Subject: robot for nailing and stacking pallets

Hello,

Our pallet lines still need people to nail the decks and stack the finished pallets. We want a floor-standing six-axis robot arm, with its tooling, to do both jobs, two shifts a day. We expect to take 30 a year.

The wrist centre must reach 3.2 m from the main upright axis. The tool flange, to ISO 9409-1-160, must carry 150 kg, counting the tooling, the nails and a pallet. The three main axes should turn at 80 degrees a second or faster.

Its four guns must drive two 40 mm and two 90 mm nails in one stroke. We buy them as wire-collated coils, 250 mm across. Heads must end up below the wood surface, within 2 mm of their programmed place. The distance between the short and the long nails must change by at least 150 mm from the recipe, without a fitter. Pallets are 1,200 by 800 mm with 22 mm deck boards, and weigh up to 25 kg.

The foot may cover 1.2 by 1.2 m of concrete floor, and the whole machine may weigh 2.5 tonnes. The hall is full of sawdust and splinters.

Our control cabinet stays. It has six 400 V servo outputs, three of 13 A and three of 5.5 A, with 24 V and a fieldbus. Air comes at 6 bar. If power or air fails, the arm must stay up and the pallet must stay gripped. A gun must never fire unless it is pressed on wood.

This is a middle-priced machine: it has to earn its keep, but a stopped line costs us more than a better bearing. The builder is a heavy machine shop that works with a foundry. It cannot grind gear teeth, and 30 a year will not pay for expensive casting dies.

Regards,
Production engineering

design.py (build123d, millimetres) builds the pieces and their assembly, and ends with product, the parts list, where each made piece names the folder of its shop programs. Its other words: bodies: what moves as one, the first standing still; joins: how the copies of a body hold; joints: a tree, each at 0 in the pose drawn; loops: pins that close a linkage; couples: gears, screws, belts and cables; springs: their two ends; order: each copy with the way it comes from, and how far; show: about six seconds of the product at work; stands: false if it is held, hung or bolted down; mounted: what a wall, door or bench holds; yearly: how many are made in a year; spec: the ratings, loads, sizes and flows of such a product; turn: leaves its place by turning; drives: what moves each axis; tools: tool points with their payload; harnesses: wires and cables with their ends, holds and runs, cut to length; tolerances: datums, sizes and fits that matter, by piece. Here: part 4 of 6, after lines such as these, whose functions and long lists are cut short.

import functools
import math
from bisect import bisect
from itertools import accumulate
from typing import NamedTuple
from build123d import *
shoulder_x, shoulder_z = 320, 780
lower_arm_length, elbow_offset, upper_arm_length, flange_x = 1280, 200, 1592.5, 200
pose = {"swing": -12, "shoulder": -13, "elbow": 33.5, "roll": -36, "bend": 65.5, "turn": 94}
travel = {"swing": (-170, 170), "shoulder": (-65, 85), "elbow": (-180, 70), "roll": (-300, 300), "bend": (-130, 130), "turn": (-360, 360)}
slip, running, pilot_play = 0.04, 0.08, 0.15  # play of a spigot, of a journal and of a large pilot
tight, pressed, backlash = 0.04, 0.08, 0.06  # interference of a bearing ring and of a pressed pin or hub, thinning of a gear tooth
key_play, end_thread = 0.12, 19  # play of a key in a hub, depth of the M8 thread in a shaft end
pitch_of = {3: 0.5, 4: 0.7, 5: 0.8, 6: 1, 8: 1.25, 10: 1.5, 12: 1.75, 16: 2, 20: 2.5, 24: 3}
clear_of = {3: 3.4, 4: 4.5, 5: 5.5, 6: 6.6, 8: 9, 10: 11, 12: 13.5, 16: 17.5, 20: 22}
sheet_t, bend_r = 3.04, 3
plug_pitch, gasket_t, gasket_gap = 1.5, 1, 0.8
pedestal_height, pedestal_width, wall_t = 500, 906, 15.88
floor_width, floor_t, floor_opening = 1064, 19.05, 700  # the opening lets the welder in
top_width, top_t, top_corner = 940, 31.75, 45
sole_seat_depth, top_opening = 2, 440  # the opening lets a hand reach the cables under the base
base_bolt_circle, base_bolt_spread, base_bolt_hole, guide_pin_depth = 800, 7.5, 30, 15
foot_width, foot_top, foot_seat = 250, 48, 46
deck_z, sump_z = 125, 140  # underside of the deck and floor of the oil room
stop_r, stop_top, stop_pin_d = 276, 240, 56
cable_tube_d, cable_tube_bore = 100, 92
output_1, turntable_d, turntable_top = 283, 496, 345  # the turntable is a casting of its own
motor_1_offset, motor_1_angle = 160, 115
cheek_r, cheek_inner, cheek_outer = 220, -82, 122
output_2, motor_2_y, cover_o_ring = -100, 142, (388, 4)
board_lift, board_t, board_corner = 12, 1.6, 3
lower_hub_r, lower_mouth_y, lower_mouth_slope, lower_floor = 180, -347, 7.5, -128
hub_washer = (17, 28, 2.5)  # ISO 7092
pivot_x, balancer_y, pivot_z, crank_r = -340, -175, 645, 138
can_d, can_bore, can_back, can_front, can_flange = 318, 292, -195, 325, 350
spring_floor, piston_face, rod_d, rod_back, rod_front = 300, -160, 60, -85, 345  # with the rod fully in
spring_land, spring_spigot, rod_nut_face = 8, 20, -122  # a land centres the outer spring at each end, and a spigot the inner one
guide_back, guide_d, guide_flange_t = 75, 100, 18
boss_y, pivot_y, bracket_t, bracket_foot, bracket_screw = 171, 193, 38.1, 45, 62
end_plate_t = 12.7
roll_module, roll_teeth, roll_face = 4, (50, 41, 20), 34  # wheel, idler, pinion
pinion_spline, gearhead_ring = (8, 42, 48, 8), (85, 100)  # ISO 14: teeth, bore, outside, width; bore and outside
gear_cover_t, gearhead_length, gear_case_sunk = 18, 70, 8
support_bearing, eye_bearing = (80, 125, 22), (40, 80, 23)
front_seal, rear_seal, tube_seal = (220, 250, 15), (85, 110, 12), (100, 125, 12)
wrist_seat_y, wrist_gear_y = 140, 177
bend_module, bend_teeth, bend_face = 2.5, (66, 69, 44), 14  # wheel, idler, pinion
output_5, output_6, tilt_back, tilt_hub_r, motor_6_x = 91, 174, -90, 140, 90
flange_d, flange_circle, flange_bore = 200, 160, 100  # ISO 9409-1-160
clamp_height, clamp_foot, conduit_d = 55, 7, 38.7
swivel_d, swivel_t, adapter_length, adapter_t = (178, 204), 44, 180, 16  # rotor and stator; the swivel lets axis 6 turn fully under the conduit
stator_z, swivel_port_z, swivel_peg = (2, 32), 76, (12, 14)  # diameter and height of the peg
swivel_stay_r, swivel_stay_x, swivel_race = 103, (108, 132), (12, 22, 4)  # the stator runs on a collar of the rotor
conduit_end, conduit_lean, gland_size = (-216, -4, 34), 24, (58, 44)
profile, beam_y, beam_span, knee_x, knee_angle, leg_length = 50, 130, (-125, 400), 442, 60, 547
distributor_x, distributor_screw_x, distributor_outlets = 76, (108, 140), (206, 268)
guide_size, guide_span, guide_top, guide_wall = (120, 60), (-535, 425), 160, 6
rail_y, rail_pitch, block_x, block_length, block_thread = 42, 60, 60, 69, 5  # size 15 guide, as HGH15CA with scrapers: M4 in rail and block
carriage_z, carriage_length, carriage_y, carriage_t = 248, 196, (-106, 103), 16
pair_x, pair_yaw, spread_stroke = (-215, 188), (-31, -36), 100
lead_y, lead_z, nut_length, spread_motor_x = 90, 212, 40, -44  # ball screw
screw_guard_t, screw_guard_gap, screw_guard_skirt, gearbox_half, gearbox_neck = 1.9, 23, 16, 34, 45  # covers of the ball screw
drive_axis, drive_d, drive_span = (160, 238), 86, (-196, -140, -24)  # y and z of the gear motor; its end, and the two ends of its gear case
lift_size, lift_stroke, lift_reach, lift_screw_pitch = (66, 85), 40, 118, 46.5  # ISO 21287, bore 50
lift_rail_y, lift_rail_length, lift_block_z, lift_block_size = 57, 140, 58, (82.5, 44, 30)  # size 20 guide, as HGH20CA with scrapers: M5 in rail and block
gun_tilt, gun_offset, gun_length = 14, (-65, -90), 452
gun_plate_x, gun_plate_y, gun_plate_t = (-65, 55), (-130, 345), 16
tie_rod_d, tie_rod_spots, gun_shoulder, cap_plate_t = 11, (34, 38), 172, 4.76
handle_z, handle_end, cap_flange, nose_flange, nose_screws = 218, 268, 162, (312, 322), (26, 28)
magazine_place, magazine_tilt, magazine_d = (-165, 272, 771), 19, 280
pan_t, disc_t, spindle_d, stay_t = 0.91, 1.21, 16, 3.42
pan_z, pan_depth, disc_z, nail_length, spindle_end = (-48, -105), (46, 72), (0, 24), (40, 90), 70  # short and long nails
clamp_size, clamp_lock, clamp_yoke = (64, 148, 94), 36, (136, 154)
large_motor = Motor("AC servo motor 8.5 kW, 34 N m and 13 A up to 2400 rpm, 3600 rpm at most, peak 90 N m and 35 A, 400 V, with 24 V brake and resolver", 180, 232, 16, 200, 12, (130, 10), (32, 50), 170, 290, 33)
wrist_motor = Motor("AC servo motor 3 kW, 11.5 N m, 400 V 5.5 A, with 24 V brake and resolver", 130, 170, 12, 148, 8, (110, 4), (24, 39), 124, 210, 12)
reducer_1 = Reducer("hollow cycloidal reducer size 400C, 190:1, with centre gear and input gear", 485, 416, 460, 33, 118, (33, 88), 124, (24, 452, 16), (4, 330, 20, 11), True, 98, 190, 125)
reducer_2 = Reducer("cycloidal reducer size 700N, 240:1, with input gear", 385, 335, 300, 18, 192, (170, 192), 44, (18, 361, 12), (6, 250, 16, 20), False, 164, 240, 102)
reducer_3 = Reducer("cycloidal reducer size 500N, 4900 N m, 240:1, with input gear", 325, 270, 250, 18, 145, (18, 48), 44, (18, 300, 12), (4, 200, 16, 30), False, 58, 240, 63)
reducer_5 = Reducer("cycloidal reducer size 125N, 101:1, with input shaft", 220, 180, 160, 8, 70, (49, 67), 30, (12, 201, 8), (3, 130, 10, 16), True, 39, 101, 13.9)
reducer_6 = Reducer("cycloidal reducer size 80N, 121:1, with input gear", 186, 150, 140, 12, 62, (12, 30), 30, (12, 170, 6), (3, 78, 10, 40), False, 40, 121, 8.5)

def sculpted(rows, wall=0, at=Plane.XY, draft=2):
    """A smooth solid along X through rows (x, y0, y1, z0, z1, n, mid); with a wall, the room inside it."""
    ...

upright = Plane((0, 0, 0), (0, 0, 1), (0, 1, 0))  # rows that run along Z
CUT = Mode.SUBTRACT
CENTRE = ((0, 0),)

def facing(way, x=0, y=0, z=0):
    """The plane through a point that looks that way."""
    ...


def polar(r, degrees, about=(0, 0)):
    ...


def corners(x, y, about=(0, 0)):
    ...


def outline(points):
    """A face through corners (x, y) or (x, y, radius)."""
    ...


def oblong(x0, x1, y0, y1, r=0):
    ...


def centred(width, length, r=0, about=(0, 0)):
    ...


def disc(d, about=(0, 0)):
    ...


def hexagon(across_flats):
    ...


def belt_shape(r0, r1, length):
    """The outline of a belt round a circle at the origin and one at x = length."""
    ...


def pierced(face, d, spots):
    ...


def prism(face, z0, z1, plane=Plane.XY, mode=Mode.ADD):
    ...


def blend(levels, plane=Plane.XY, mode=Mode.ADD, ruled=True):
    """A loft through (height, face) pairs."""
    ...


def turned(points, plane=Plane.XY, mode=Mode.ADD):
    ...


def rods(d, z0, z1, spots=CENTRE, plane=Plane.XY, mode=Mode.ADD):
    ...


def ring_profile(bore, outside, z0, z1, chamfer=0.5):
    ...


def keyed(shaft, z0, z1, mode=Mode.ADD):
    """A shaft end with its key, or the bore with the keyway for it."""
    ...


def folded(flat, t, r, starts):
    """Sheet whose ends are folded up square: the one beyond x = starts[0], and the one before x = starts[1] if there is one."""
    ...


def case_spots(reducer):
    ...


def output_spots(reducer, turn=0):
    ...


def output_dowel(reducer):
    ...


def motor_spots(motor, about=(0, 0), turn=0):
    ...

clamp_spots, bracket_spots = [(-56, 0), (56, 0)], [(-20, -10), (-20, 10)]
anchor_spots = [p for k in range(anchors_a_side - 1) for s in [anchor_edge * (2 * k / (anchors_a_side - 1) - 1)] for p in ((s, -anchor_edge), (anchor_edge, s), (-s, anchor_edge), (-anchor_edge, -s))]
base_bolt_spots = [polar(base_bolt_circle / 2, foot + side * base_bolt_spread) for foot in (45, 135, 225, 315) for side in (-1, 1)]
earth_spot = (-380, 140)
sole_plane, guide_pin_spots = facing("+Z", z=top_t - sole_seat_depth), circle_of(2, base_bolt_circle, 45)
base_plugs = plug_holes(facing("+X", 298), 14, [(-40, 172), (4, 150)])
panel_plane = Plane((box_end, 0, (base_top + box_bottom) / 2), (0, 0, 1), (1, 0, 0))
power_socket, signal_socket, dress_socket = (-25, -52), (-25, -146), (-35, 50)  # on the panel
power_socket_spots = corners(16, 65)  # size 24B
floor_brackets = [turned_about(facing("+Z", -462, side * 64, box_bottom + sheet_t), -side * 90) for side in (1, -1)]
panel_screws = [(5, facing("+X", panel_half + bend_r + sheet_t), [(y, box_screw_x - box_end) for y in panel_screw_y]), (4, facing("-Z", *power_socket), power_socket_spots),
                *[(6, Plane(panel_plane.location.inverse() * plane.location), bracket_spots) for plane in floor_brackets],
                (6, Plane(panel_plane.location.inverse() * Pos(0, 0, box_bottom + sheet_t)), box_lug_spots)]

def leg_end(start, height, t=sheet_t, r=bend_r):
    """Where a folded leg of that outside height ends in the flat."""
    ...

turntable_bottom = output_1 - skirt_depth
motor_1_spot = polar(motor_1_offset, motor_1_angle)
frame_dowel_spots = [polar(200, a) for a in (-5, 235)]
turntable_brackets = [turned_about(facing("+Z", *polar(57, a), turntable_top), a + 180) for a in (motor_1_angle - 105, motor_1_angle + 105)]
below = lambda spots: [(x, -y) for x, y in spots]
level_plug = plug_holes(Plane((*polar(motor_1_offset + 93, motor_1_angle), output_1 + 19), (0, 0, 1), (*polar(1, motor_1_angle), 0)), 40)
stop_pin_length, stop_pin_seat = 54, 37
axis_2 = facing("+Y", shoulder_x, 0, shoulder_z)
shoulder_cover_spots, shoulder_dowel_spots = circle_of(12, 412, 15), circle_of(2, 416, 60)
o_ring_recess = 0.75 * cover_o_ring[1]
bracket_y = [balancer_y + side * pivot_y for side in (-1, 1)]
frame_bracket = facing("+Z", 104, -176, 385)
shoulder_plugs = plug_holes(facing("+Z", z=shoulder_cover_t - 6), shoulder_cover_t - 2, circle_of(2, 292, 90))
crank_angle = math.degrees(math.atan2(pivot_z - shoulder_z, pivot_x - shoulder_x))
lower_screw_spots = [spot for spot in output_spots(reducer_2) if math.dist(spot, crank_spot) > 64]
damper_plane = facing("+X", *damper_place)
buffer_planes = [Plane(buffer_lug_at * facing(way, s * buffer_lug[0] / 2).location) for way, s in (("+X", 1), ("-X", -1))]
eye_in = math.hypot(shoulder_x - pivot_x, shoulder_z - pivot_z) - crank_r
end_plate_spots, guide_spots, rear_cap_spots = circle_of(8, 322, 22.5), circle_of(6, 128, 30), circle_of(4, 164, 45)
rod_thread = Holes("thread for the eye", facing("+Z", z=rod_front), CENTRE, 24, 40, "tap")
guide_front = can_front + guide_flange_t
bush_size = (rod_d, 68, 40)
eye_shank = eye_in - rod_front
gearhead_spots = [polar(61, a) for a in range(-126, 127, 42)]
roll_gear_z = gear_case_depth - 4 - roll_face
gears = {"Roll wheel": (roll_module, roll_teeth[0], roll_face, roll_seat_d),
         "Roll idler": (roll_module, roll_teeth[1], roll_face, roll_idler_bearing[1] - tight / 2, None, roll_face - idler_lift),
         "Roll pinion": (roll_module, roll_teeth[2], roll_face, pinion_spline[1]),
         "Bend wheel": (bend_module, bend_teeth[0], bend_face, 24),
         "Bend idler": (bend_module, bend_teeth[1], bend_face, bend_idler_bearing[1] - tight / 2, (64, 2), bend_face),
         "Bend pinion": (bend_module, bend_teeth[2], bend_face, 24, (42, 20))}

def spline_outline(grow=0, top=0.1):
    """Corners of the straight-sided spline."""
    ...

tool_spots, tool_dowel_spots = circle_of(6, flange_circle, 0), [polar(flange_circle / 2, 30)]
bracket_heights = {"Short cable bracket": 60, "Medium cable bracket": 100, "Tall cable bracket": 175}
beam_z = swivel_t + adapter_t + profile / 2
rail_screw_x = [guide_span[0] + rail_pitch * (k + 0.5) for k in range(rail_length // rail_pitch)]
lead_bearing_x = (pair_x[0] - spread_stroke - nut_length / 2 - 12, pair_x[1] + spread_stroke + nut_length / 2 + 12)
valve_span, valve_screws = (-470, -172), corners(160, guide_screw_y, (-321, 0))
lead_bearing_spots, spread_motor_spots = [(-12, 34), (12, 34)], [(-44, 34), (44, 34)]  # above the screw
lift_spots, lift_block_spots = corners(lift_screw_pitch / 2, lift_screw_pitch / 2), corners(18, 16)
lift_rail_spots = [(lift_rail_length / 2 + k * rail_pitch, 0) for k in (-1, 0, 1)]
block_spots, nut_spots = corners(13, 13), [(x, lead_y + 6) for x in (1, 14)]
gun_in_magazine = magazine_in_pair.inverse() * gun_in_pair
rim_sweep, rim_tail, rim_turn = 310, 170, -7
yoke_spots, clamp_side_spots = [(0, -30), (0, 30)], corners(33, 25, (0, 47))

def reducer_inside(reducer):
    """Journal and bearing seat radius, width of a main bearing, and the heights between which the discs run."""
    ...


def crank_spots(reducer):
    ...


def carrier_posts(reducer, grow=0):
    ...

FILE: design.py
def make_reducer_carrier(reducer):
    journal, _, width, front, back = reducer_inside(reducer)
    r, bore, size = (reducer.output - pilot_play) / 2, reducer.pinion / 2 + 0.04, reducer.output_screws[2]
    with BuildPart() as carrier:
        turned([(0, 0), (r - 1, 0), (r, -1), (r, 2 - reducer.nose), (journal + 2, 2 - reducer.nose), (journal + 2, front + width + 0.03), (journal - 0.03, front + width + 0.03), (journal - 0.03, front), (0, front)])
        turned([(0, back), (journal - 0.03, back), (journal - 0.03, back - width - 0.03), (journal + 2, back - width - 0.03), (journal + 2, -reducer.length), (0, -reducer.length)])
        prism(carrier_posts(reducer), back, front)
        rods(2 * bore, -reducer.length, 0 if reducer is reducer_1 else front + 6, mode=CUT)
        rods(0.07 * reducer.body, -reducer.length, front + 3, crank_spots(reducer), mode=CUT)
        if reducer.through:
            rods(clear_of[size], -reducer.length, 0, output_spots(reducer), mode=CUT)
        else:
            rods(size, -1.7 * size, 0, output_spots(reducer), mode=CUT)
        if reducer in (reducer_2, reducer_3):
            rods(12, -17, 0, output_dowel(reducer), mode=CUT)
        if reducer is reducer_6:
            rods(8, -11, 0, output_dowel(reducer), mode=CUT)
    return carrier.part


def make_reducer_bearing(reducer):
    journal, seat, width, _, _ = reducer_inside(reducer)
    with BuildPart() as bearing:
        turned(ring_profile(2 * journal, 2 * seat, 0, width))
    return bearing.part


def make_reducer_seal(reducer):
    journal, seat, width, _, _ = reducer_inside(reducer)
    with BuildPart() as seal:
        turned(ring_profile(2 * journal + 3, 2 * seat, -reducer.nose - 0.8 * width, -reducer.nose))
    return seal.part


def make_reducer_disc(reducer):
    """A lobed disc, drawn about its own centre; it sits 1 mm off the axis."""
    _, _, _, front, back = reducer_inside(reducer)
    r, lobes = 0.455 * reducer.body - 3, 39
    waves = [Edge.make_three_point_arc(polar(r, 180 * k / lobes), polar(r + 1.4 * (-1) ** k, 180 * (k + 0.5) / lobes), polar(r, 180 * (k + 1) / lobes)) for k in range(2 * lobes)]
    with BuildPart() as plate:
        prism(Face(Wire(waves)), 0, (front - back) / 2 - 1)
        prism(carrier_posts(reducer, 1.5), 0, front - back, mode=CUT)
        rods(reducer.pinion + 6, 0, front - back, mode=CUT)
        rods(0.1 * reducer.body, 0, front - back, crank_spots(reducer), mode=CUT)
    return plate.part


def make_reducer_crank(reducer):
    _, _, _, front, back = reducer_inside(reducer)
    with BuildPart() as crank:
        rods(0.07 * reducer.body, -reducer.length - 2, front + 3)
        rods(0.1 * reducer.body, back + 0.5, (front + back) / 2 - 0.5, [(-1, 0)])
        rods(0.1 * reducer.body, (front + back) / 2 + 0.5, front - 0.5, [(1, 0)])
        rods(0.54 * reducer.body - reducer.pinion - 0.6, -reducer.length - 12, -reducer.length - 2)
    return crank.part


def make_input_gear(reducer, motor, reach, d=None):
    """The pinion on a motor's shaft; it ends that far from the motor's face."""
    with BuildPart() as pinion:
        rods(d or reducer.pinion, motor.spigot[1] + 1, reach)
        keyed(motor.shaft[0], 0, motor.shaft[1], CUT)
        rods(clear_of[8], 0, reach, mode=CUT)
        rods(15, motor.shaft[1] + 3, reach + 1, mode=CUT)
    return pinion.part


def make_centre_gear():
    with BuildPart() as gear:
        rods(reducer_1.pinion, -reducer_1.length - 12, 3)
        rods(2 * motor_1_offset - 50.6, 3, 27)
        rods(cable_tube_d + 4, -reducer_1.length - 12, 27, mode=CUT)
    return gear.part


def make_input_shaft():
    gear = output_5 - wrist_gear_y
    with BuildPart() as shaft:
        rods(reducer_5.pinion, gear, reducer_inside(reducer_5)[3] + 5.95)
        rods(reducer_5.pinion + 3.6, reducer_inside(reducer_5)[4] + 0.05, reducer_inside(reducer_5)[4] + 4)
        keyed(gears["Bend wheel"][3], gear - bend_face, gear)
        rods(8, gear - bend_face, gear - bend_face + end_thread, mode=CUT)
    return shaft.part

def make_gearhead_case():
    r = (gearhead_ring[0] - slip) / 2
    with BuildPart() as case:
        turned([(0, -gearhead_length), (60, -gearhead_length), (60, -20), (71, -20), (71, 0), (r, 0), (r, 9), (r - 1, 10), (0, 10)])
        prism((centred(wrist_motor.flange, wrist_motor.flange) & disc(wrist_motor.corner)).face(), -gearhead_length, 20 - gearhead_length)
        turned([(0, -gearhead_length), (55, -gearhead_length), (55, 5 - gearhead_length), (20.04, 5 - gearhead_length), (20.04, -26.03), (45.03, -26.03), (45.03, -5.97), (28.04, -5.97), (28.04, 10), (0, 10)], mode=CUT)
        rods(10, -18, 0, gearhead_spots, mode=CUT)
        rods(8, -gearhead_length, 20 - gearhead_length, motor_spots(wrist_motor), mode=CUT)
    return case.part


def make_gearhead_output():
    with BuildPart() as output:
        turned([(0, -26), (45, -26), (45, -6), (28, -6), (28, roll_gear_z), (0, roll_gear_z)])
        rods(pinion_spline[1] + tight / 2, roll_gear_z, roll_gear_z + roll_face)
        prism(outline(spline_outline(tight / 2, -0.3)), roll_gear_z, roll_gear_z + roll_face)
        rods(8, roll_gear_z + roll_face - end_thread, roll_gear_z + roll_face, mode=CUT)
    return output.part


def make_gearhead_input():
    with BuildPart() as sleeve:
        rods(40, 6, gearhead_length - 26.05)
        keyed(wrist_motor.shaft[0], 0, wrist_motor.shaft[1], CUT)
    return sleeve.part


# ---- Sockets and buttons

def make_power_socket():
    with BuildPart() as socket:
        prism(pierced(centred(44, 140, 4), clear_of[4], power_socket_spots), 0, 4)
        prism(centred(43, 120, 5), 4, 29)
        prism(centred(34, 110, 2), -14, 0)
        prism(centred(35, 112, 3), 14, 29, mode=CUT)
    return socket.part


def make_bulkhead(d):
    """A round socket or gland with a thread through the panel."""
    with BuildPart() as bulkhead:
        prism(hexagon(d + 8), 0, 6)
        turned([(0, -16), (d / 2, -16), (d / 2, 6), (d / 2 + 1.5, 6), (d / 2 + 1.5, 28), (d / 2 - 1, 28), (d / 2 - 1, 14), (0, 14)])
    return bulkhead.part


def make_button():
    with BuildPart() as button:
        prism(centred(12, 12), 0, 4)
        rods(8, 4, board_lift - 0.5)
    return button.part


# ---- Bought units of the head

def make_rail():
    with BuildPart() as rail:
        prism(outline([(-7.5, 0), (7.5, 0), (7.5, 6), (5.5, 8), (7.5, 10), (7.5, 15), (-7.5, 15), (-7.5, 10), (-5.5, 8), (-7.5, 6)]), *guide_span, facing("+X"))
        rods(4.5, 0, 15, [(x, 0) for x in rail_screw_x], mode=CUT)
        rods(7.5, 9.7, 15, [(x, 0) for x in rail_screw_x], mode=CUT)
    return rail.part


def make_rail_block():
    groove = [(7.55, 4), (7.55, 6.02), (5.57, 8), (7.55, 9.98), (7.55, 15.05)]
    with BuildPart() as block:
        prism(outline([(-17, 28), (-17, 4), *[(-y, z) for y, z in groove], *groove[::-1], (17, 4), (17, 28)]), -block_length / 2, block_length / 2, facing("+X"))
        rods(4, 28 - block_thread, 28, block_spots, mode=CUT)
    return block.part


def make_lift_rail():
    side = [(10, 0), (10, 8), (7.5, 10.5), (10, 13), (10, 17.5)]
    with BuildPart() as rail:
        prism(outline([*side, *[(-y, z) for y, z in side[::-1]]]), 0, lift_rail_length, facing("+X"))
        rods(6, 0, 17.5, lift_rail_spots, mode=CUT)
        rods(9.5, 9, 17.5, lift_rail_spots, mode=CUT)
    return rail.part


def make_lift_block():
    length, width, height = lift_block_size
    side = [(width / 2, height), (width / 2, 4.6), (10.05, 4.6), (10.05, 8.02), (7.57, 10.5), (10.05, 12.98), (10.05, 17.55)]
    with BuildPart() as block:
        prism(outline([*side, *[(-y, z) for y, z in side[::-1]]]), -length / 2, length / 2, facing("+X"))
        rods(5, height - 6, height, lift_block_spots, mode=CUT)
    return block.part


def make_lead_screw():
    with BuildPart() as screw:
        rods(16 - running, lead_bearing_x[0] - 12, lead_bearing_x[1] + 12)
        rods(28, pair_x[0] + nut_length / 2, pair_x[0] + nut_length / 2 + 10)
        rods(28, pair_x[1] - nut_length / 2 - 10, pair_x[1] - nut_length / 2)
        rods(48, spread_motor_x - 10, spread_motor_x + 10)  # last wheel of the gear motor
    return screw.part


def make_lead_nut():
    with BuildPart() as nut:
        prism(pierced(oblong(-20, 20, -20, carriage_z - lead_z, 3), 16, CENTRE), -nut_length / 2, nut_length / 2, facing("+X"))
        rods(6, carriage_z - lead_z - 12, carriage_z - lead_z, [(x, y - lead_y) for x, y in nut_spots], mode=CUT)
    return nut.part


lead_height, drive_foot = lead_y - guide_size[0] / 2, 8
screw_guard_seat = lead_height + screw_guard_gap
gearbox_neck_spots, bearing_guard_spots = [(gearbox_neck, 0)], [(0, -9), (0, 9)]
screw_guard_spans = {"Front screw guard": (lead_bearing_x[0], spread_motor_x - gearbox_neck), "Rear screw guard": (spread_motor_x + gearbox_neck, lead_bearing_x[1])}


def screw_guard_spots(name):
    """Two screws on the bearing; the rear guard has a third on the gear case, and the front one ends behind the motor."""
    first, last = screw_guard_spans[name]
    end = (last - first) / 2 * (1 if last in lead_bearing_x else -1)
    return [(v, end) for _, v in bearing_guard_spots] + [(0, -end)] * (end > 0)


def screw_guard_flat(name):
    """An angle between a bearing and the gear case, which keeps the hoses off the turning screw."""
    spots, fold = screw_guard_spots(name), screw_guard_gap - bend_r
    half = abs(spots[0][1]) + gearbox_neck - gearbox_half - 1
    lip = leg_end(fold, 2 * screw_guard_gap - 2, screw_guard_t)
    return pierced(oblong(-screw_guard_skirt, lip, -half, half, 5), clear_of[5], spots)


def make_screw_guard(name):
    with BuildPart() as guard:
        folded(screw_guard_flat(name), screw_guard_t, bend_r, (screw_guard_gap - bend_r,))
    return guard.part


def make_lead_bearing():
    with BuildPart() as bearing:
        prism(pierced(oblong(-20, 20, -8, 44, 4), clear_of[6], lead_bearing_spots), 0, drive_foot)
        prism(oblong(-12, 12, -18, 18), 0, screw_guard_seat)
        rods(5, screw_guard_seat - 12, screw_guard_seat, bearing_guard_spots, mode=CUT)
        rods(16, -12, 12, plane=facing("+X", z=lead_height), mode=CUT)
    return bearing.part


drive_plane = facing("+X", -spread_motor_x, lead_z - drive_axis[1], drive_axis[0] - guide_size[0] / 2)
drive_face = facing("+Z", drive_span[1] + 30 - spread_motor_x, drive_plane.origin.Y - 12, drive_plane.origin.Z + drive_d / 2 - 4)
drive_socket = facing("-X", drive_span[0] - spread_motor_x, drive_plane.origin.Y - 20, drive_plane.origin.Z)


def make_spread_motor():
    axis, (end, front, back), r = facing("+X", z=lead_height), drive_span, drive_d / 2
    with BuildPart() as motor:
        prism(pierced(oblong(-54, 54, -8, 44, 4), clear_of[6], spread_motor_spots), 0, drive_foot)
        prism(oblong(-gearbox_half, gearbox_half - 10, -40, 27, 12), 0, drive_plane.origin.Z)
        prism(oblong(-54, 54, -18, 18), lead_height - 18, screw_guard_seat)
        rods(5, screw_guard_seat - 12, screw_guard_seat, gearbox_neck_spots, mode=CUT)
        turned([(0, end), (r - 4, end, 8), (r - 4, end + 16), (r, end + 18), (r, front - 10), (r - 6, front - 8), (r - 6, front + 30), (0, front + 30)], drive_plane)
        prism(belt_shape(50, 38, back - front - 68), 4 - 2 * r, 0, drive_face)
        turned([(0, 0), (40, 0), (38, 6, 2), (0, 6)], drive_face)
        rods(16, -54, 54, plane=axis, mode=CUT)
        rods(48.1, -10.05, 10.05, plane=axis, mode=CUT)
    return motor.part


def make_spread_cap():
    with BuildPart() as cap:
        turned([(0, 0), (23, 0), (22, 6, 3), (9, 7), (8, 10), (0, 10)])
    return cap.part


lift_ports = [facing("+Y", lift_size[0] / 2 + 10, 18, z) for z in (20, 72)]
clamp_ports = [facing("+Y", x, clamp_size[1] / 2 + 14, z) for x, z in ((-14, 60), (6, 66))]


def make_lift_case():
    width, height = lift_size
    with BuildPart() as case:
        prism(centred(width, width, 8), 0, height)
        for port in lift_ports:  # elbow fittings
            rods(12, -24, 0, plane=port)
            rods(10, width / 2, port.origin.X, plane=facing("+X", z=port.origin.Z))
        rods(50, 18, 18 + 14 + lift_stroke, mode=CUT)
        rods(20, 32, height, mode=CUT)
        rods(8, 0, 16, lift_spots, mode=CUT)
    return case.part


def make_lift_rod():
    with BuildPart() as rod:
        rods(50 - running, 18, 32)
        rods(20 - running, 32, lift_reach)
        rods(10, lift_reach - 20, lift_reach, mode=CUT)
    return rod.part


def make_clamp_case():
    width, length, height = clamp_size
    with BuildPart() as case:
        prism(centred(width, length, 5), 0, height)
        prism(centred(width - 6, length - 4, 8), height, height + clamp_lock)  # housing of the rod lock
        for port in clamp_ports:
            rods(12, -14, 0, plane=port)
        rods(50, 22, 22 + 18 + lift_stroke, mode=CUT)
        rods(20, 40, height + clamp_lock, mode=CUT)
        rods(20, 4, height + clamp_lock, [(0, -55), (0, 55)], mode=CUT)
        rods(8, width / 2 - 14, width / 2, clamp_side_spots, facing("+X"), CUT)
    return case.part


def make_clamp_rod():
    with BuildPart() as rod:
        rods(50 - running, 22, 40)
        rods(20 - running, 40, clamp_yoke[0])
        rods(20 - running, 6, clamp_yoke[0], [(0, -55), (0, 55)])
        prism(pierced(centred(clamp_size[0] - 4, clamp_size[1] - 2, 4), 10, yoke_spots), *clamp_yoke)
    return rod.part


trigger_port, air_port = facing("-Y", 0, -74, gun_shoulder + 14), facing("+Y", 0, handle_end + 22, handle_z)
driver_stroke, trip_stroke, trip_spot = 130, 8, [(0, -29)]
piston_top, handle_root = 262 - driver_stroke, 92
strip_end = (magazine_d / 2 - 16.5, -172)
# Each kind of nose has its track at the height at which its magazine delivers the heads; the driver rests above both
head_track = [round((gun_in_magazine.inverse() * Rot(0, 0, rim_turn) * Pos(*strip_end, seat - disc_t - length)).position.Z) for seat, length in zip(disc_z, nail_length)]


gun_side_pads = [(198, 50, 56), (256, 40, 52)]  # height, length and stand-out of the wear pads on both sides


def make_nailer_body():
    rows = [(gun_shoulder, -52, 52, -57, 60, 2.8), (196, -55, 55, -62, 74, 2.4), (240, -52, 52, -57, 78, 2.1), (280, -47, 47, -49, 54, 2.1), (nose_flange[0], -43, 43, -45, 45, 2.4)]
    with BuildPart() as body:
        add(sculpted(rows, at=upright, draft=0))
        turned([(0, 40), (44, 40), (38, 76, 20), (27, handle_root), (0, handle_root)], facing("+Y", z=handle_z))
        for z, length, half in gun_side_pads:
            prism(centred(length, 22, 10, (0, z)), -half, half, facing("+X"))
        rods(11, -16, 0, plane=trigger_port)
        turned([(0, gun_shoulder - 1), (29.04, gun_shoulder - 1), (29.04, 280), (4, 280), (4, 313), (0, 313)], mode=CUT)
        turned([(33, gun_shoulder + 20), (42, gun_shoulder + 20), (40, 270), (33, 270)], mode=CUT)  # return air chamber
        rods(8, gun_shoulder - 1, gun_shoulder + 18, corners(*tie_rod_spots), mode=CUT)
        rods(6, nose_flange[0] - 15, nose_flange[0] + 1, corners(*nose_screws), mode=CUT)
    return body.part


def make_nailer_cap():
    with BuildPart() as cap:
        turned([(0, cap_plate_t + 2), (26, cap_plate_t + 2), (36, 30, 12), (40, 70), (43, 76), (44, gun_shoulder), (0, gun_shoulder)])
        prism(pierced(centred(98, 106, 24), clear_of[8], corners(*tie_rod_spots)), cap_flange, gun_shoulder)
        turned([(0, 40), (28, 40), (34, 96), (12, 96), (12, piston_top), (29.04, piston_top), (29.04, gun_shoulder), (0, gun_shoulder)], mode=CUT)  # room of the head valve and top of the cylinder
    return cap.part


def make_nailer_handle():
    with BuildPart() as handle:
        turned([(0, handle_root), (23, handle_root), (20, 130, 60), (22, 190, 60), (20, handle_end - 30), (25, handle_end - 28), (25, handle_end), (10, handle_end), (10, handle_end + 22), (0, handle_end + 22)], facing("+Y", z=handle_z))
        rods(22, 0, gun_plate_x[1], plane=facing("+X", 0, handle_end - 15, handle_z))
        rods(8, gun_plate_x[1] - 18, gun_plate_x[1], plane=facing("+X", 0, handle_end - 15, handle_z), mode=CUT)
    return handle.part


# The sensor looks at the sixth nail behind the driver; its face lies 0.2 behind the wall of the slot, and a window across the slot keeps the nose's own steel out of its range
nail_pitch, sensor_depth, sensor_window = 8, 13.8, 12
sensor_plane = facing("-X", -16, 6 * nail_pitch, 372)


def deck_bevel(z):
    """Cuts an end square to the lift, so that it lies flat on the deck; the driver then sinks a head by 1 to 3."""
    split(bisect_by=Plane(Pos(0, 0, z) * Rot(gun_tilt, 0, 0)), keep=Keep.BOTTOM)


def make_nailer_nose(heads, length):
    low = max(heads + length + 10, 414)
    with BuildPart() as nose:
        prism(pierced(centred(68, 72, 10), clear_of[6], corners(*nose_screws)), *nose_flange)
        blend([(nose_flange[1], centred(48, 52, 12)), (410, centred(42, 46, 12))])
        turned([(0, 410), (17, 410), (16, gun_length - 30), (12, gun_length - 26), (11, gun_length + 4), (0, gun_length + 4)])
        deck_bevel(gun_length)
        prism(outline([(10, heads - 8), (74, heads - 12, 6), (74, low, 6), (40, low + 6, 6), (10, low + 6)]), -16, 16, facing("+X"))  # feeder
        for half, z0, z1 in ((3.8, heads - 1, heads + 3), (2, heads + 3, heads + length + 3)):  # track of the heads and slot of the shanks, with a flared mouth
            prism(outline([(-half, 0), (half, 0), (half, 60), (8, 75), (-8, 75), (-half, 60)]), z0, z1, mode=CUT)
        rods(26, -30, 66, plane=facing("+Y", -22, 0, 398))  # feed piston
        rods(18, nose_flange[1], 400, trip_spot)  # valve of the contact trip
        rods(8, 330 - trip_stroke, 410, trip_spot, mode=CUT)
        rods(12, 348 - trip_stroke, 354, trip_spot, mode=CUT)
        rods(8, 312, gun_length + 4, mode=CUT)
        rods(8, -16, 0, plane=sensor_plane, mode=CUT)
        rods(sensor_window, -32, -16, plane=sensor_plane, mode=CUT)
    return nose.part


def make_nailer_trip():
    """The shoe stands ahead of the muzzle. Its stem is the spool of a valve in the pilot line, which air holds shut until the wood presses the shoe back."""
    with BuildPart() as trip:
        rods(8 - running, 330, gun_length - 10, trip_spot)
        rods(12 - running, 348, 354, trip_spot)
        prism(oblong(-6, 6, -35, -13, 3), gun_length - 16, gun_length - 10)
        turned(ring_profile(24.2, 31, gun_length - 16, gun_length + trip_stroke + 6, 1))
        deck_bevel(gun_length + trip_stroke)
    return trip.part


def make_nailer_driver():
    with BuildPart() as driver:
        turned([(0, piston_top), (29, piston_top), (29, 280 - driver_stroke), (3.95, 280 - driver_stroke), (3.95, gun_length - driver_stroke + 2), (0, gun_length - driver_stroke + 2)])
    return driver.part


def make_nail_sensor():
    with BuildPart() as sensor:
        rods(8, -sensor_depth, 22)
        prism(hexagon(13), 0, 4)
    return sensor.part


def make_nail_coil(length, seat):
    """A coil of wire-collated nails, with its strip led to the feeder."""
    r, nails, points = magazine_d / 2 - 14, 100, seat - disc_t
    with BuildPart() as coil:
        prism(pierced(outline([polar(r - 3 * (k % 2), 180 * k / nails) for k in range(2 * nails)]), spindle_d + 1, CENTRE), points - length, points)
        strip = [(r - 4 - 2 * (k % 2), -4 * k) for k in range(44)]
        prism(outline([*strip, (r - 1, strip[-1][1]), (r - 1, 0)]), points - length, points)
    return coil.part


valve_base, valve_top, node_x, node_top = guide_top - 6, guide_top - 36, -322, guide_top - 62
valve_x = [valve_span[0] + 10 + 17.5 * k for k in range(8)]
top_ports = [Plane(Pos(x, 40, valve_top - 8) * Rot(0, 135, 0)) for x in valve_x[3:]]
far_ports = [Plane((x, -56, valve_base - 14), (0, 0, 1), (1, -1, 0)) for x in (*valve_x[3:], -300, -274)]
near_sockets = [Plane((x, 62, valve_base - 20), (0, 0, 1), (lean, 0.6, 0)) for x, lean in ((-278, 1), (-254, 1), (-314, 0))]
air_outlets = [facing("+X", valve_span[1] + 8, y, node_top + 2) for y in (-32, -8, 16)]
valve_inlets = [facing("+X", valve_span[1] + 8, y, swivel_port_z) for y in (-24, -2, 20)]
swivel_outlets = [facing("-X", -34, port.origin.Y, swivel_port_z) for port in valve_inlets]
supply_port = Plane(Pos(*conduit_end) * Rot(0, 180 + conduit_lean, 0))


def make_valve_terminal():
    with BuildPart() as terminal:
        prism(pierced(oblong(valve_span[0] - 20, valve_span[1] + 20, -58, 58, 4), clear_of[6], valve_screws), valve_base, guide_top)
        prism(oblong(valve_span[0], node_x, -48, 52, 3), valve_base - 16, valve_base)
        for x in valve_x:
            prism(centred(14, 98, 2, (x, 2)), valve_top, valve_base - 16)
        prism(outline([(-48, valve_base), (-48, swivel_port_z - 12, 8), (30, swivel_port_z - 12, 10), (56, node_top + 10, 12), (56, valve_base)]), node_x, valve_span[1], facing("+X"))  # fieldbus node and supply
        for port in (*top_ports, *far_ports, *near_sockets):
            rods(11, -20, 0, plane=port)
        for port in (*valve_inlets, *air_outlets):
            rods(20, -10, 0, plane=port)
    return terminal.part


def make_swivel_rotor():
    """ISO 9409-1-160 on both faces. Its outlets reach through the adapter's bore."""
    r, spigot, (low, high, rise) = (swivel_d[0] - running) / 2, (flange_bore - slip) / 2, swivel_race
    (x, y), reach, pilot_r = tool_dowel_spots[0], flange_circle / 2, (flange_bore - pilot_play) / 2
    with BuildPart() as rotor:
        turned([(0, -5), (spigot - 1, -5), (spigot, -4), (spigot, 0), (r, 0), (r, low), (r + rise, low), (r + rise, high), (r, high), (r, swivel_t),
                (pilot_r, swivel_t), (pilot_r, swivel_t + 5), (pilot_r - 2, swivel_t + 7), (0, swivel_t + 7)])
        prism(oblong(-34, 10, -35, 31, 4), swivel_t, swivel_port_z + 11)
        rods(clear_of[12], 0, swivel_t, tool_spots, mode=CUT)
        prism(belt_shape(6, 6, 1), 0, swivel_t, Plane((x - 0.5 * x / reach, y - 0.5 * y / reach, 0), (x, y, 0), (0, 0, 1)), CUT)  # a radial slot for the dowel
    return rotor.part


def make_swivel_stator():
    """Its arm takes the conduit, and its peg the stay."""
    (x, y, _), (low, high, rise) = conduit_end, swivel_race
    with BuildPart() as stator:
        rods(swivel_d[1], *stator_z)
        blend([(z, outline([(x - 20, y - half, 8), (-80, 7 - half), (-80, 7 + half), (x - 20, y + half + 8, 8)])) for z, half in ((stator_z[1] - 20, 22), (stator_z[1], 48))])
        rods(gland_size[0] + 4, -10, 0, plane=supply_port)
        prism(centred(66, 76, 12, (x, y)), stator_z[1] - 2, 56)
        rods(gland_size[0] + 60, 0, 60, [(20, 0)], supply_port, CUT)
        rods(swivel_peg[0], 90, swivel_stay_r + sheet_t + 3, plane=Plane(Rot(0, 0, -pose["turn"]) * facing("+X", z=swivel_peg[1]).location))
        rods(swivel_d[0], 0, swivel_t, mode=CUT)
        rods(swivel_d[0] + 2 * rise, low - slip, high + slip, mode=CUT)
    return stator.part


def make_conduit_gland():
    r, length = gland_size[0] / 2, gland_size[1]
    with BuildPart() as gland:
        turned([(0, 0), (r - 4, 0), (r, 4), (r, length - 14, 4), (r - 5, length), (0, length)])
    return gland.part


distributor_ports = [Plane((distributor_x + 6, beam_y + 30, z), (0, 0, 1), (lean, 1, 0)) for z, lean in zip(distributor_outlets, (0.9, 0.55))]
distributor_bridge = facing("-X", distributor_x - 23, beam_y + 8, 256)
distributor_inlet = facing("-Y", distributor_x, beam_y - 20, beam_z + profile)


def make_air_distributor():
    top = beam_z + profile / 2
    with BuildPart() as block:
        prism(pierced(oblong(distributor_x - 15, distributor_screw_x[1] + 12, beam_y - 12, beam_y + 20, 4), clear_of[8], [(x, beam_y) for x in distributor_screw_x]), top, top + 8)
        prism(centred(30, 30, 3, (distributor_x, beam_y + 5)), top, distributor_outlets[1] + 20)
        prism(centred(10, 22), -8, 0, distributor_bridge)  # for a cable tie
        prism(centred(10, 8), -7, -3, distributor_bridge, CUT)
        for port in (*distributor_ports, distributor_inlet):
            rods(20, -18, 0, plane=port)
    return block.part


def make_clamp_foot():
    with BuildPart() as foot:
        turned([(0, -92), (4.4, -92), (5, -91.4), (5, -12), (9, -12), (20, -5), (20, 0), (0, 0)])
    return foot.part


# ---- Where the links stand

base_at = Pos(0, 0, pedestal_height) * Rot(0, 0, -90)
frame_at = base_at * Rot(0, 0, pose["swing"])
arm_at = frame_at * Pos(shoulder_x, 0, shoulder_z) * Rot(0, pose["shoulder"], 0)
elbow_at = arm_at * Pos(0, 0, lower_arm_length) * Rot(0, pose["elbow"], 0)
tube_at = elbow_at * Pos(0, 0, elbow_offset) * Rot(pose["roll"], 0, 0)
wrist_at = tube_at * Pos(upper_arm_length, 0, 0)
tilt_at = wrist_at * Rot(0, pose["bend"], 0)
head_at = tilt_at * Pos(flange_x, 0, 0) * Rot(pose["turn"], 0, 0) * Rot(0, 90, 0)

crank_now = polar(crank_r, crank_angle - pose["shoulder"], (shoulder_x - pivot_x, shoulder_z - pivot_z))
rod_out = math.hypot(*crank_now) - eye_in
outer_spring_length = spring_floor - piston_face - rod_out
inner_spring_length = outer_spring_length - 2 * spring_land
can_at = frame_at * Pos(pivot_x, balancer_y, pivot_z) * Rot(0, math.degrees(math.atan2(*crank_now)), 0)
rod_at = can_at * Pos(0, 0, rod_out)

# ---- Parts list and layout, in the order of assembly

places, bodies, pieces, joins, joints, couples = {}, {"base": []}, {}, [], [], []
WHITE, BLACK, RED, STEEL, ALUMINIUM = "#dedcd8 paint", "#17181a paint", "#b8252b paint", "steel", "aluminium"
IRON, CAST_ALLOY, MILD, C45, BAR_ALLOY, SHEET_ALLOY = "ductile iron", "aluminium A356", "mild steel S235", "steel C45", "aluminium 6061-T6", "aluminium 5052-H32"
DARK, STAINLESS = "#3c3e42 paint", "stainless steel 304"
FLIP = Rot(180, 0, 0)


def on(at, plane):
    return at * plane.location


def point(at, x=0, y=0, z=0):
    return [round(v, 3) for v in (at * Pos(x, y, z)).position]


def way(at, x=0, y=0, z=1):
    return [round(v, 6) for v in ((at * Pos(x, y, z)).position - at.position).normalized()]


def shift(at, x=0, y=0, z=0):
    return [round(v, 3) for v in (at * Pos(x, y, z)).position - at.position]


def tapped(d, spots, z0, z1, plane=Plane.XY, pitch=None, male=False):
    return [{"male": male, "d": d, "pitch": pitch or pitch_of[d], "from": point(plane.location, *spot, z0), "to": point(plane.location, *spot, z1)} for spot in spots]


def mount(name, entry, body, locations):
    """Enters copies of a piece, and gives their names."""
    pieces[name], first = entry, len(places.setdefault(name, []))
    places[name] += locations
    names = [f"{name}-{first + k + 1}" for k in range(len(locations))]
    bodies.setdefault(body, []).extend(names)
    return names


def made(name, material, finish, body, *locations, **more):
    return mount(name, {"folder": name.lower().replace(" ", "_"), "material": material, "finish": finish, **more}, body, locations)


def bought(name, article, body, *locations, **more):
    return mount(name, {"bought": article, **more}, body, locations)


def put(steps, names, direction=None, distance=100, then=None):
    """A step of the order; then is a second move, seen from the piece's place outward."""
    route = {"path": [[round(v * distance, 3) for v in direction], then]} if then else {"from": direction, "travel": distance} if direction else {}
    steps.append({"put": names, **route})
    return names


def put_group(steps, name, group, direction, distance):
    steps += [{"group": name, "steps": group}, {"put": ["@" + name], "from": direction, "travel": distance}]


def screws(steps, d, length, body, at, spots=CENTRE, z=0, then=None, clear=0):
    """Cap screws of class 12.9, set with threadlocker, whose heads bear at height z of that place; those that pass through an oil room get sealant under the head."""
    return put(steps, bought(f"Screw M{d}x{length}", f"ISO4762 M{d}x{length}", body, *[at * Pos(*spot, z) for spot in spots]), way(at), clear or length + 2, then)


def join(how, names, other):
    joins.extend([name, other[0], how] for name in names)
    return names


def joint(name, kind, parent, child, at, **more):
    joints.append({"name": name, "type": kind, "on": parent, "moves": child, "at": point(at), "axis": way(at), **more})


def axis_joint(name, parent, child, at):
    joint(name, "hinge", parent, child, at, range=[limit - pose[name] for limit in travel[name]])


def geared(follows, drive, ratio, follower, driver, **more):
    couples.append({"follows": follows, "drive": drive, "ratio": ratio, "between": [follower[0], driver[0]], **more})


def motor_unit(size, motor, body, rotor, at):
    """The parts of one motor: case first, rotor second."""
    part = lambda name, share, finish, owner, *where, **more: bought(f"{size} motor {name}", motor.name, owner, *where, finish=finish, grams=round(1000 * motor.kg * share), **more)
    shaft_end = tapped(8, CENTRE, motor.shaft[1], motor.shaft[1] - end_thread)
    joint(rotor, "hinge", body, rotor, at)
    names = (part("case", 0.41, WHITE, body, at) + part("rotor", 0.2, STEEL, rotor, at, threads=shaft_end) + part("stator", 0.24, "copper", body, at) + part("brake", 0.12, "blackened steel", body, at)
             + part("resolver", 0.01, "brass", body, at) + part("bearing", 0.01, STEEL, body, at * Pos(0, 0, -0.1 * motor.length), at * Pos(0, 0, -0.64 * motor.length)))
    return names + bought(f"{size} motor O-ring", motor.name, body, at, material="rubber NBR", finish="black rubber", grams=4)


def reducer_unit(axis, reducer, fixed, moving, case_at, carrier_at):
    """The parts of one reducer: case first, carrier second, a crankshaft last."""
    part = lambda name, share, finish, owner, *where, **more: bought(f"Reducer {axis} {name}", reducer.name, owner, *where, finish=finish, grams=round(1000 * reducer.kg * share), **more)
    _, _, width, front, back = reducer_inside(reducer)
    far, size = reducer.flange[1], reducer.output_screws[2]
    case_threads = tapped(reducer.case_screws[2], case_spots(reducer), -far, 36 - far) if reducer is reducer_1 else []
    carrier_threads = [] if reducer.through else tapped(size, output_spots(reducer), 0, -1.7 * size)
    return (part("case", 0.27, WHITE, fixed, case_at, threads=case_threads) + part("carrier", 0.42, WHITE, moving, carrier_at, threads=carrier_threads)
            + part("bearing", 0.02, STEEL, fixed, case_at * Pos(0, 0, front), case_at * Pos(0, 0, back - width))
            + bought(f"Reducer {axis} seal", reducer.name, fixed, case_at, material="rubber FKM", finish="black rubber", grams=round(2 * reducer.kg))
            + bought(f"Reducer {axis} O-ring", reducer.name, fixed, case_at, material="rubber NBR", finish="black rubber")
            + part("disc", 0.09, "blackened steel", moving, carrier_at * Pos(-1, 0, back + 0.5), carrier_at * Pos(1, 0, (front + back) / 2 + 0.5))
            + bought(f"Reducer {axis} crank", reducer.name, moving, *[carrier_at * Pos(*spot) for spot in crank_spots(reducer)], finish=STEEL, material="bearing steel 100Cr6"))


def geared_motor(steps, axis, size, motor, reducer, body, at, direction, distance):
    """A motor with the reducer's input gear keyed and screwed to its shaft; gives the names of both."""
    bench, rotor = [], f"rotor {axis}"
    names = put(bench, motor_unit(size, motor, body, rotor, at))
    pinion = put(bench, bought(f"Reducer {axis} input gear", reducer.name, rotor, at, finish=STEEL, material="alloy steel 42CrMo4"), way(at), motor.shaft[1])
    screws(bench, 8, 20, rotor, at, z=motor.shaft[1] + 3)
    put_group(steps, f"motor {axis}", bench, direction, distance)
    return names, pinion


def bearing(name, article, inner_body, outer_body, at):
    """Inner and outer ring."""
    return [bought(f"{name} {ring} ring", article, body, at, finish=STEEL, material="bearing steel 100Cr6") for ring, body in (("inner", inner_body), ("outer", outer_body))]


def seal(name, size, body, at):
    # A seal's jacket is 0.3 over its bore, and is drawn at the bore's size
    return bought(name, "radial lip seal {} x {} x {} FKM".format(*size), body, at, finish="black rubber", material="rubber FKM")


def dowels(steps, d, length, body, at, spots, sunk, host):
    # A dowel is m6 in a reamed H7 hole, and both are drawn at the nominal size
    return join("press", put(steps, bought(f"Dowel {d}x{length}", f"ISO2338 {d}x{length}", body, *[at * Pos(*spot, -sunk) for spot in spots]), way(at), sunk + 5), host)


def located(steps, d, length, body, at, spots, host):
    """A round dowel, and a diamond pin that bears across the line between the two."""
    (x0, y0), (x1, y1) = spots
    dowels(steps, d, length, body, at, spots[:1], guide_pin_depth, host)
    pin_at = at * Pos(x1, y1, -guide_pin_depth) * Rot(0, 0, math.degrees(math.atan2(y1 - y0, x1 - x0)))
    pin = bought("Diamond pin" if d == 20 else "Small diamond pin", f"diamond locating pin {d} x {length}, shank r6, head g6", body, pin_at, finish=STEEL, material=C45)
    join("press", put(steps, pin, way(at), guide_pin_depth + 5), host)


def hub_screws(steps, at, spots):
    """Each bears on a hardened washer in a spot face."""
    put(steps, bought("Hub washer", "washer ISO 7092 17 x 28 x 2.5, 300 HV", "lower arm", *[at * Pos(*spot, -hub_washer[2]) for spot in spots], finish="blackened steel", material=C45), way(at), 10)
    screws(steps, 16, 50, "lower arm", at, spots)


def end_washer(steps, size, body, at):
    put(steps, bought(f"End washer {size}", f"shaft end washer 8.4 x {size + 10} x 3", body, at, finish="blackened steel", material=C45), way(at), 40)
    screws(steps, 8, 20, body, at, z=3, clear=60)


def oil_plugs(steps, body, at, *features, collar=False):
    name, article = ("Collar plug", "oil plug M16 x 1.5 with sealing ring") if collar else ("Taper plug", "taper oil plug DIN 906 M16 x 1.5")
    for holes in features:
        put(steps, bought(name, article, body, *[on(at, holes.plane) * Pos(*spot, 0 if collar else -1.5) for spot in holes.spots], finish="blackened steel" if collar else WHITE, material=C45,
                          threads=tapped(16, CENTRE, 0, -10, pitch=plug_pitch, male=True)), way(on(at, holes.plane)), 14)


def cable_bracket(steps, size, body, at, then=None):
    """Gives the bracket's name and the place of its tie."""
    name = f"{size} cable bracket"
    copy = put(steps, made(name, MILD, "zinc steel", body, at), way(at), 20, then)
    screws(steps, 6, 12, body, at, bracket_spots, sheet_t, then, bracket_heights[name] + 12 if then else 0)
    return copy[0], at * Pos(bend_r + sheet_t, 0, bracket_heights[name] - 4)


def conduit_clamp(steps, kind, body, at):
    """Gives the clamp's name and the place of its bore."""
    copy = put(steps, bought(f"{kind} clamp", f"split {kind.lower()} clamp for conduit NW29", body, at, finish="black plastic", material="PA6"), way(at), 20)
    screws(steps, 6, 16, body, at, clamp_spots, clamp_foot)
    return copy[0], at * Pos(0, 0, clamp_height)


order, UP, DOWN = [], [0, 0, 1], [0, 0, -1]

# Pedestal: MAG fillet welds
floor_plate = put(order, made("Floor plate", MILD, BLACK, "base", Location()))
walls = [name for k in range(4) for name in put(order, made("Pedestal wall", MILD, BLACK, "base", on(Rot(0, 0, 90 * k), facing("-Y", 0, wall_t - pedestal_width / 2, floor_t))), UP, 500)]
top_plate = put(order, made("Top plate", MILD, BLACK, "base", base_at * Pos(0, 0, sole_seat_depth - top_t)), UP)
join("weld", walls, floor_plate)
join("weld", walls, top_plate)
joins.extend([a, b, "weld"] for a, b in zip(walls, walls[1:] + walls[:1]))
anchors = put(order, bought("Floor anchor", "chemical anchor M16 with washer and nut", "base", *[Pos(*spot, floor_t) for spot in anchor_spots], finish="zinc steel", material=MILD, hosted=True), UP, 25)
located(order, 20, 40, "base", base_at, guide_pin_spots, top_plate)
earth_at = base_at * Pos(*earth_spot, sole_seat_depth)
earth_stud = put(order, bought("Earth stud", "earth stud M6 with nut and toothed lock washer", "base", earth_at, finish="brass", material="brass C360", threads=tapped(6, CENTRE, 0, -10, male=True)), UP, 15)

# Axis 1 is built from the frame downward, and then set on the pedestal. Here and on the other axes, bare metal joints of an oil room get flange sealant
unit = []
axis_joint("swing", "base", "frame", base_at * Pos(0, 0, output_1))
# The frame is poured in EN-GJS-600-3: when swing and shoulder stop at peak torque, a corner of its foot reaches about 270 MPa
frame = put(unit, made("Frame", IRON, WHITE, "frame", frame_at))
located(unit, 20, 40, "frame", on(frame_at, facing("-Z", z=turntable_top)), below(frame_dowel_spots), frame)
turntable = put(unit, made("Turntable", IRON, WHITE, "frame", frame_at), DOWN)
put(unit, made("Stop pin", C45, WHITE, "frame", frame_at * Pos(stop_r, 0, turntable_bottom)), DOWN, 30)
screws(unit, 16, 80, "frame", on(frame_at, facing("-Z", stop_r, 0, turntable_bottom - stop_pin_seat)))
carrier_1_at = frame_at * Pos(0, 0, output_1) * Rot(0, 0, motor_1_angle)
motor_1_at = frame_at * Pos(*motor_1_spot, turntable_top) * Rot(0, 0, motor_1_angle + 180) * FLIP
gearbox_1 = reducer_unit(1, reducer_1, "base", "frame", base_at * Pos(0, 0, output_1), carrier_1_at)
centre_gear = bought("Reducer 1 centre gear", reducer_1.name, "centre gear", carrier_1_at, finish=STEEL, grams=9500)
joint("centre gear", "hinge", "frame", "centre gear", carrier_1_at)
put(unit, gearbox_1 + centre_gear, DOWN)
screws(unit, 20, 210, "frame", carrier_1_at * FLIP, output_spots(reducer_1), reducer_1.length)
base = put(unit, made("Base", IRON, WHITE, "base", base_at), DOWN, 120)
screws(unit, 16, 100, "base", on(base_at, facing("-Z", z=deck_z)), case_spots(reducer_1))
join("press", put(unit, made("Cable tube", MILD, STEEL, "base", base_at * Pos(0, 0, deck_z)), DOWN, 360), base)
join("press", put(unit, seal("Cable tube seal", tube_seal, "frame", frame_at * Pos(0, 0, turntable_top - tube_seal[2])), UP, 30), turntable)
put_group(order, "axis 1", unit, UP, 100)
for spot in base_bolt_spots:
    put(order, bought("Base washer", "ISO7089 M24", "base", base_at * Pos(*spot, foot_seat)), UP, 20)
    put(order, bought("Base bolt", "ISO4017 M24x100", "base", base_at * Pos(*spot, foot_seat + 4), finish="blackened steel"), UP, 105)
oil_plugs(order, "base", base_at, base_plugs, collar=True)
oil_plugs(order, "frame", frame_at, level_plug)
swing_ties = [cable_bracket(order, "Medium", "frame", on(frame_at, plane), then=shift(frame_at, -220, -60, 700)) for plane in turntable_brackets]
frame_tie = cable_bracket(order, "Medium", "frame", on(frame_at, frame_bracket))
motor_1, pinion_1 = geared_motor(order, 1, "Large", large_motor, reducer_1, "frame", motor_1_at, UP, 400)
screws(order, 12, 35, "frame", motor_1_at * FLIP, motor_spots(large_motor), large_motor.flange_t)
geared("centre gear", "swing", 35.6, centre_gear, gearbox_1[-1:], unit=True)
geared("rotor 1", "centre gear", reducer_1.ratio / 35.6, pinion_1, centre_gear, unit=True)

# Connector box
unit, panel_at = [], on(base_at, panel_plane)
panel = put(unit, made("Connector panel", MILD, "#8d9094 paint", "base", panel_at))

for d, plane, spots in panel_screws:
    behind_at = on(panel_at, plane.offset(-sheet_t))
    join("press", put(unit, bought(f"Clinch nut M{d}", f"CLINCH M{d}", "base", *[behind_at * Pos(*spot) * FLIP for spot in spots]), way(behind_at, z=-1), 5), panel)
put(unit, bought("Power socket", "heavy-duty modular connector 24B, 12 contacts 40 A and 34 contacts 16 A, 500 V, bulkhead housing", "base", panel_at * Pos(*power_socket) * FLIP, finish="#8d9094 paint", grams=400), way(panel_at, z=-1), 20)
screws(unit, 4, 10, "base", panel_at * Pos(*power_socket) * FLIP, power_socket_spots, 4)
for name, article, d, spot in (("Signal socket", "M23 12-pole bulkhead socket, M20 x 1.5", 20, signal_socket), ("Dress socket", "bulkhead coupling for air and fieldbus, M40 x 1.5", 40, dress_socket)):
    put(unit, bought(name, article, "base", panel_at * Pos(*spot) * FLIP, finish="chrome", material="brass C360", threads=tapped(d, CENTRE, 0, -16, pitch=1.5, male=True)), way(panel_at, z=-1), 20)
    put(unit, bought(name + " nut", f"lock nut M{d} x 1.5", "base", panel_at * Pos(*spot, sheet_t), finish="chrome", material="brass C360", threads=tapped(d, CENTRE, 0, 5, pitch=1.5)), way(panel_at), 20)
base_ties = [cable_bracket(unit, "Short", "base", on(base_at, plane)) for plane in floor_brackets]
connector_box = unit

# Axis 2
shoulder_at = on(frame_at, axis_2)
axis_joint("shoulder", "frame", "lower arm", shoulder_at)
case_2_at, motor_2_at = shoulder_at * Pos(0, 0, output_2) * FLIP, shoulder_at * Pos(0, 0, motor_2_y) * Rot(0, 180, 0)
gearbox_2 = reducer_unit(2, reducer_2, "frame", "lower arm", case_2_at, on(arm_at, facing("-Y", y=output_2)))
put(order, gearbox_2, way(shoulder_at), 370)
screws(order, 12, 40, "frame", case_2_at * FLIP, case_spots(reducer_2), reducer_2.length)
put(order, bought("Cover O-ring", "ORING {}x{}".format(*cover_o_ring), "frame", shoulder_at * Pos(0, 0, cheek_outer - o_ring_recess / 2), material="rubber NBR"), way(shoulder_at), 20)
dowels(order, 8, 16, "frame", shoulder_at * Pos(0, 0, cheek_outer), shoulder_dowel_spots, 10, frame)
put(order, made("Shoulder cover", IRON, WHITE, "frame", shoulder_at * Pos(0, 0, cheek_outer)), way(shoulder_at), 150)
screws(order, 8, 35, "frame", shoulder_at, shoulder_cover_spots, motor_2_y)
oil_plugs(order, "frame", shoulder_at * Pos(0, 0, cheek_outer), shoulder_plugs, collar=True)
motor_2, pinion_2 = geared_motor(order, 2, "Large", large_motor, reducer_2, "frame", motor_2_at, way(shoulder_at), 180)
screws(order, 12, 35, "frame", motor_2_at * FLIP, motor_spots(large_motor), large_motor.flange_t)
geared("rotor 2", "shoulder", -reducer_2.ratio, pinion_2, gearbox_2[-1:], unit=True)
dowels(order, 12, 30, "lower arm", on(arm_at, facing("-Y", y=output_2)), output_dowel(reducer_2), 16, gearbox_2[1:])
lower_arm = put(order, made("Lower arm", IRON, WHITE, "lower arm", arm_at), way(arm_at, 0, -1, 0), 300)
hub_screws(order, on(arm_at, facing("-Y", y=lower_floor)), lower_screw_spots)
for at in (on(arm_at, plane) for plane in buffer_planes):
    put(order, bought("Stop buffer", "polyurethane stop buffer 50 x 20, 90 Shore A, with M10 stud", "lower arm", at, finish="black plastic", grams=90, threads=tapped(10, CENTRE, 0, -20, male=True)), way(at), 25)
put(order, made("Damper", "rubber NBR", "black rubber", "lower arm", on(arm_at, damper_plane)), way(arm_at, 1, 0, 0), 20)
put(order, bought("Damper sleeve", "spacer sleeve 8.2 x 10 x 8", "lower arm", on(arm_at, damper_plane), finish="zinc steel", material=MILD), way(arm_at, 1, 0, 0), 20)
screws(order, 8, 20, "lower arm", on(arm_at, damper_plane), z=8)

# Balancer: closed under a press, which holds the springs down. The piston's nut and the eye are set with high-strength threadlocker, and tightened to 400 N m
unit, ahead, astern = [], way(can_at), way(can_at, z=-1)
joint("balancer swing", "hinge", "frame", "balancer", on(can_at, facing("+Y")))
joint("balancer stroke", "slide", "balancer", "balancer rod", can_at, range=[can_back - piston_face + 22 - rod_out, guide_back - rod_back - rod_out])
can = put(unit, made("Balancer housing", IRON, WHITE, "balancer", can_at))
guide = []
guide_tube = put(guide, made("Guide tube", C45, WHITE, "balancer", can_at))
for z, direction in ((guide_back, astern), (guide_front - bush_size[2], ahead)):
    join("press", put(guide, bought("Rod bush", "self-lubricating bronze bush 60 E7 x 68 x 40 with wiper", "balancer", can_at * Pos(0, 0, z), finish="bronze", material="phosphor bronze"), direction, 45), guide_tube)
put_group(unit, "guide tube", guide, ahead, 270)
screws(unit, 8, 30, "balancer", can_at, guide_spots, guide_front)
springs = {put(unit, made(name, "spring steel", "blackened steel", "balancer", rod_at * Pos(0, 0, piston_face + land)), astern, 520)[0]: land for name, land in (("Outer spring", 0), ("Inner spring", spring_land))}
plunger = []
put(plunger, made("Balancer rod", "alloy steel 42CrMo4", STEEL, "balancer rod", rod_at, threads=tapped(24, CENTRE, rod_front, rod_front - rod_thread.depth) + tapped(24, CENTRE, rod_nut_face - 26, rod_nut_face + 8, male=True)))
put(plunger, made("Balancer piston", C45, STEEL, "balancer rod", rod_at), astern, 70)
put(plunger, bought("Nut M24", "ISO4032 M24", "balancer rod", rod_at * Pos(0, 0, rod_nut_face) * FLIP), astern, 70)
put_group(unit, "plunger", plunger, astern, 560)
end_plate_at = can_at * Pos(0, 0, can_back) * FLIP
put(unit, made("Balancer end plate", MILD, WHITE, "balancer", end_plate_at), astern, 30)
screws(unit, 10, 30, "balancer", end_plate_at, end_plate_spots, end_plate_t)
put(unit, made("Balancer cap", BAR_ALLOY, WHITE, "balancer", end_plate_at * Pos(0, 0, end_plate_t)), astern, 20)
screws(unit, 6, 16, "balancer", end_plate_at, rear_cap_spots, end_plate_t + 5)
eye = put(unit, made("Rod eye", "alloy steel 42CrMo4", WHITE, "balancer rod", rod_at * Pos(0, 0, eye_in), threads=tapped(24, CENTRE, -eye_shank - 34, -eye_shank - 6, male=True)), ahead, 40)
eye_inner, eye_outer = bearing("Eye bearing", "spherical roller bearing 22208, sealed", "lower arm", "balancer rod", on(rod_at, facing("-Y", 0, eye_bearing[2] / 2, eye_in)))
put(unit, eye_inner + join("press", eye_outer, eye), way(can_at, 0, -1, 0), 40)
put(unit, bought("Eye circlip", "circlip for bores DIN 472 80 x 2.5", "balancer rod", on(rod_at, facing("-Y", 0, -eye_bearing[2] / 2, eye_in)), finish="blackened steel", material="spring steel", flexible=True), way(can_at, 0, -1, 0), 20)
for at in (on(rod_at, facing(side, z=eye_in).offset(eye_bearing[2] / 2)) for side in ("-Y", "+Y")):  # stiff grease keeps the spacers on until the pin is in
    put(unit, made("Eye spacer", C45, STEEL, "lower arm", at), way(at), 20)
for side, inward, y in zip(("-Y", "+Y"), ("+Y", "-Y"), bracket_y):  # the inner rings slide onto the trunnions, and the spheres take up the brackets' skew and the side thrust
    pivot_at, middle_at, half = on(can_at, facing(side)), on(frame_at, facing(inward, pivot_x, y, pivot_z)), []
    bracket = put(half, made("Pivot bracket", MILD, WHITE, "frame", middle_at * Pos(0, 0, -bracket_t / 2)))
    ball, race = bearing("Pivot bearing", "spherical plain bearing GE 45, 45 x 68 x 32, PTFE lined, sealed", "balancer", "frame", middle_at)
    put(half, ball + join("press", race, bracket), way(middle_at), 45)
    put_group(unit, "pivot bracket " + side, half, way(pivot_at), 50)
put_group(order, "balancer", unit, way(frame_at, -1, 0, 0.25), 600)
screws(order, 16, 50, "frame", on(frame_at, facing("-X", pivot_x + bracket_foot - 26, 0, pivot_z)), [(y, s * bracket_screw) for y in bracket_y for s in (-1, 1)])
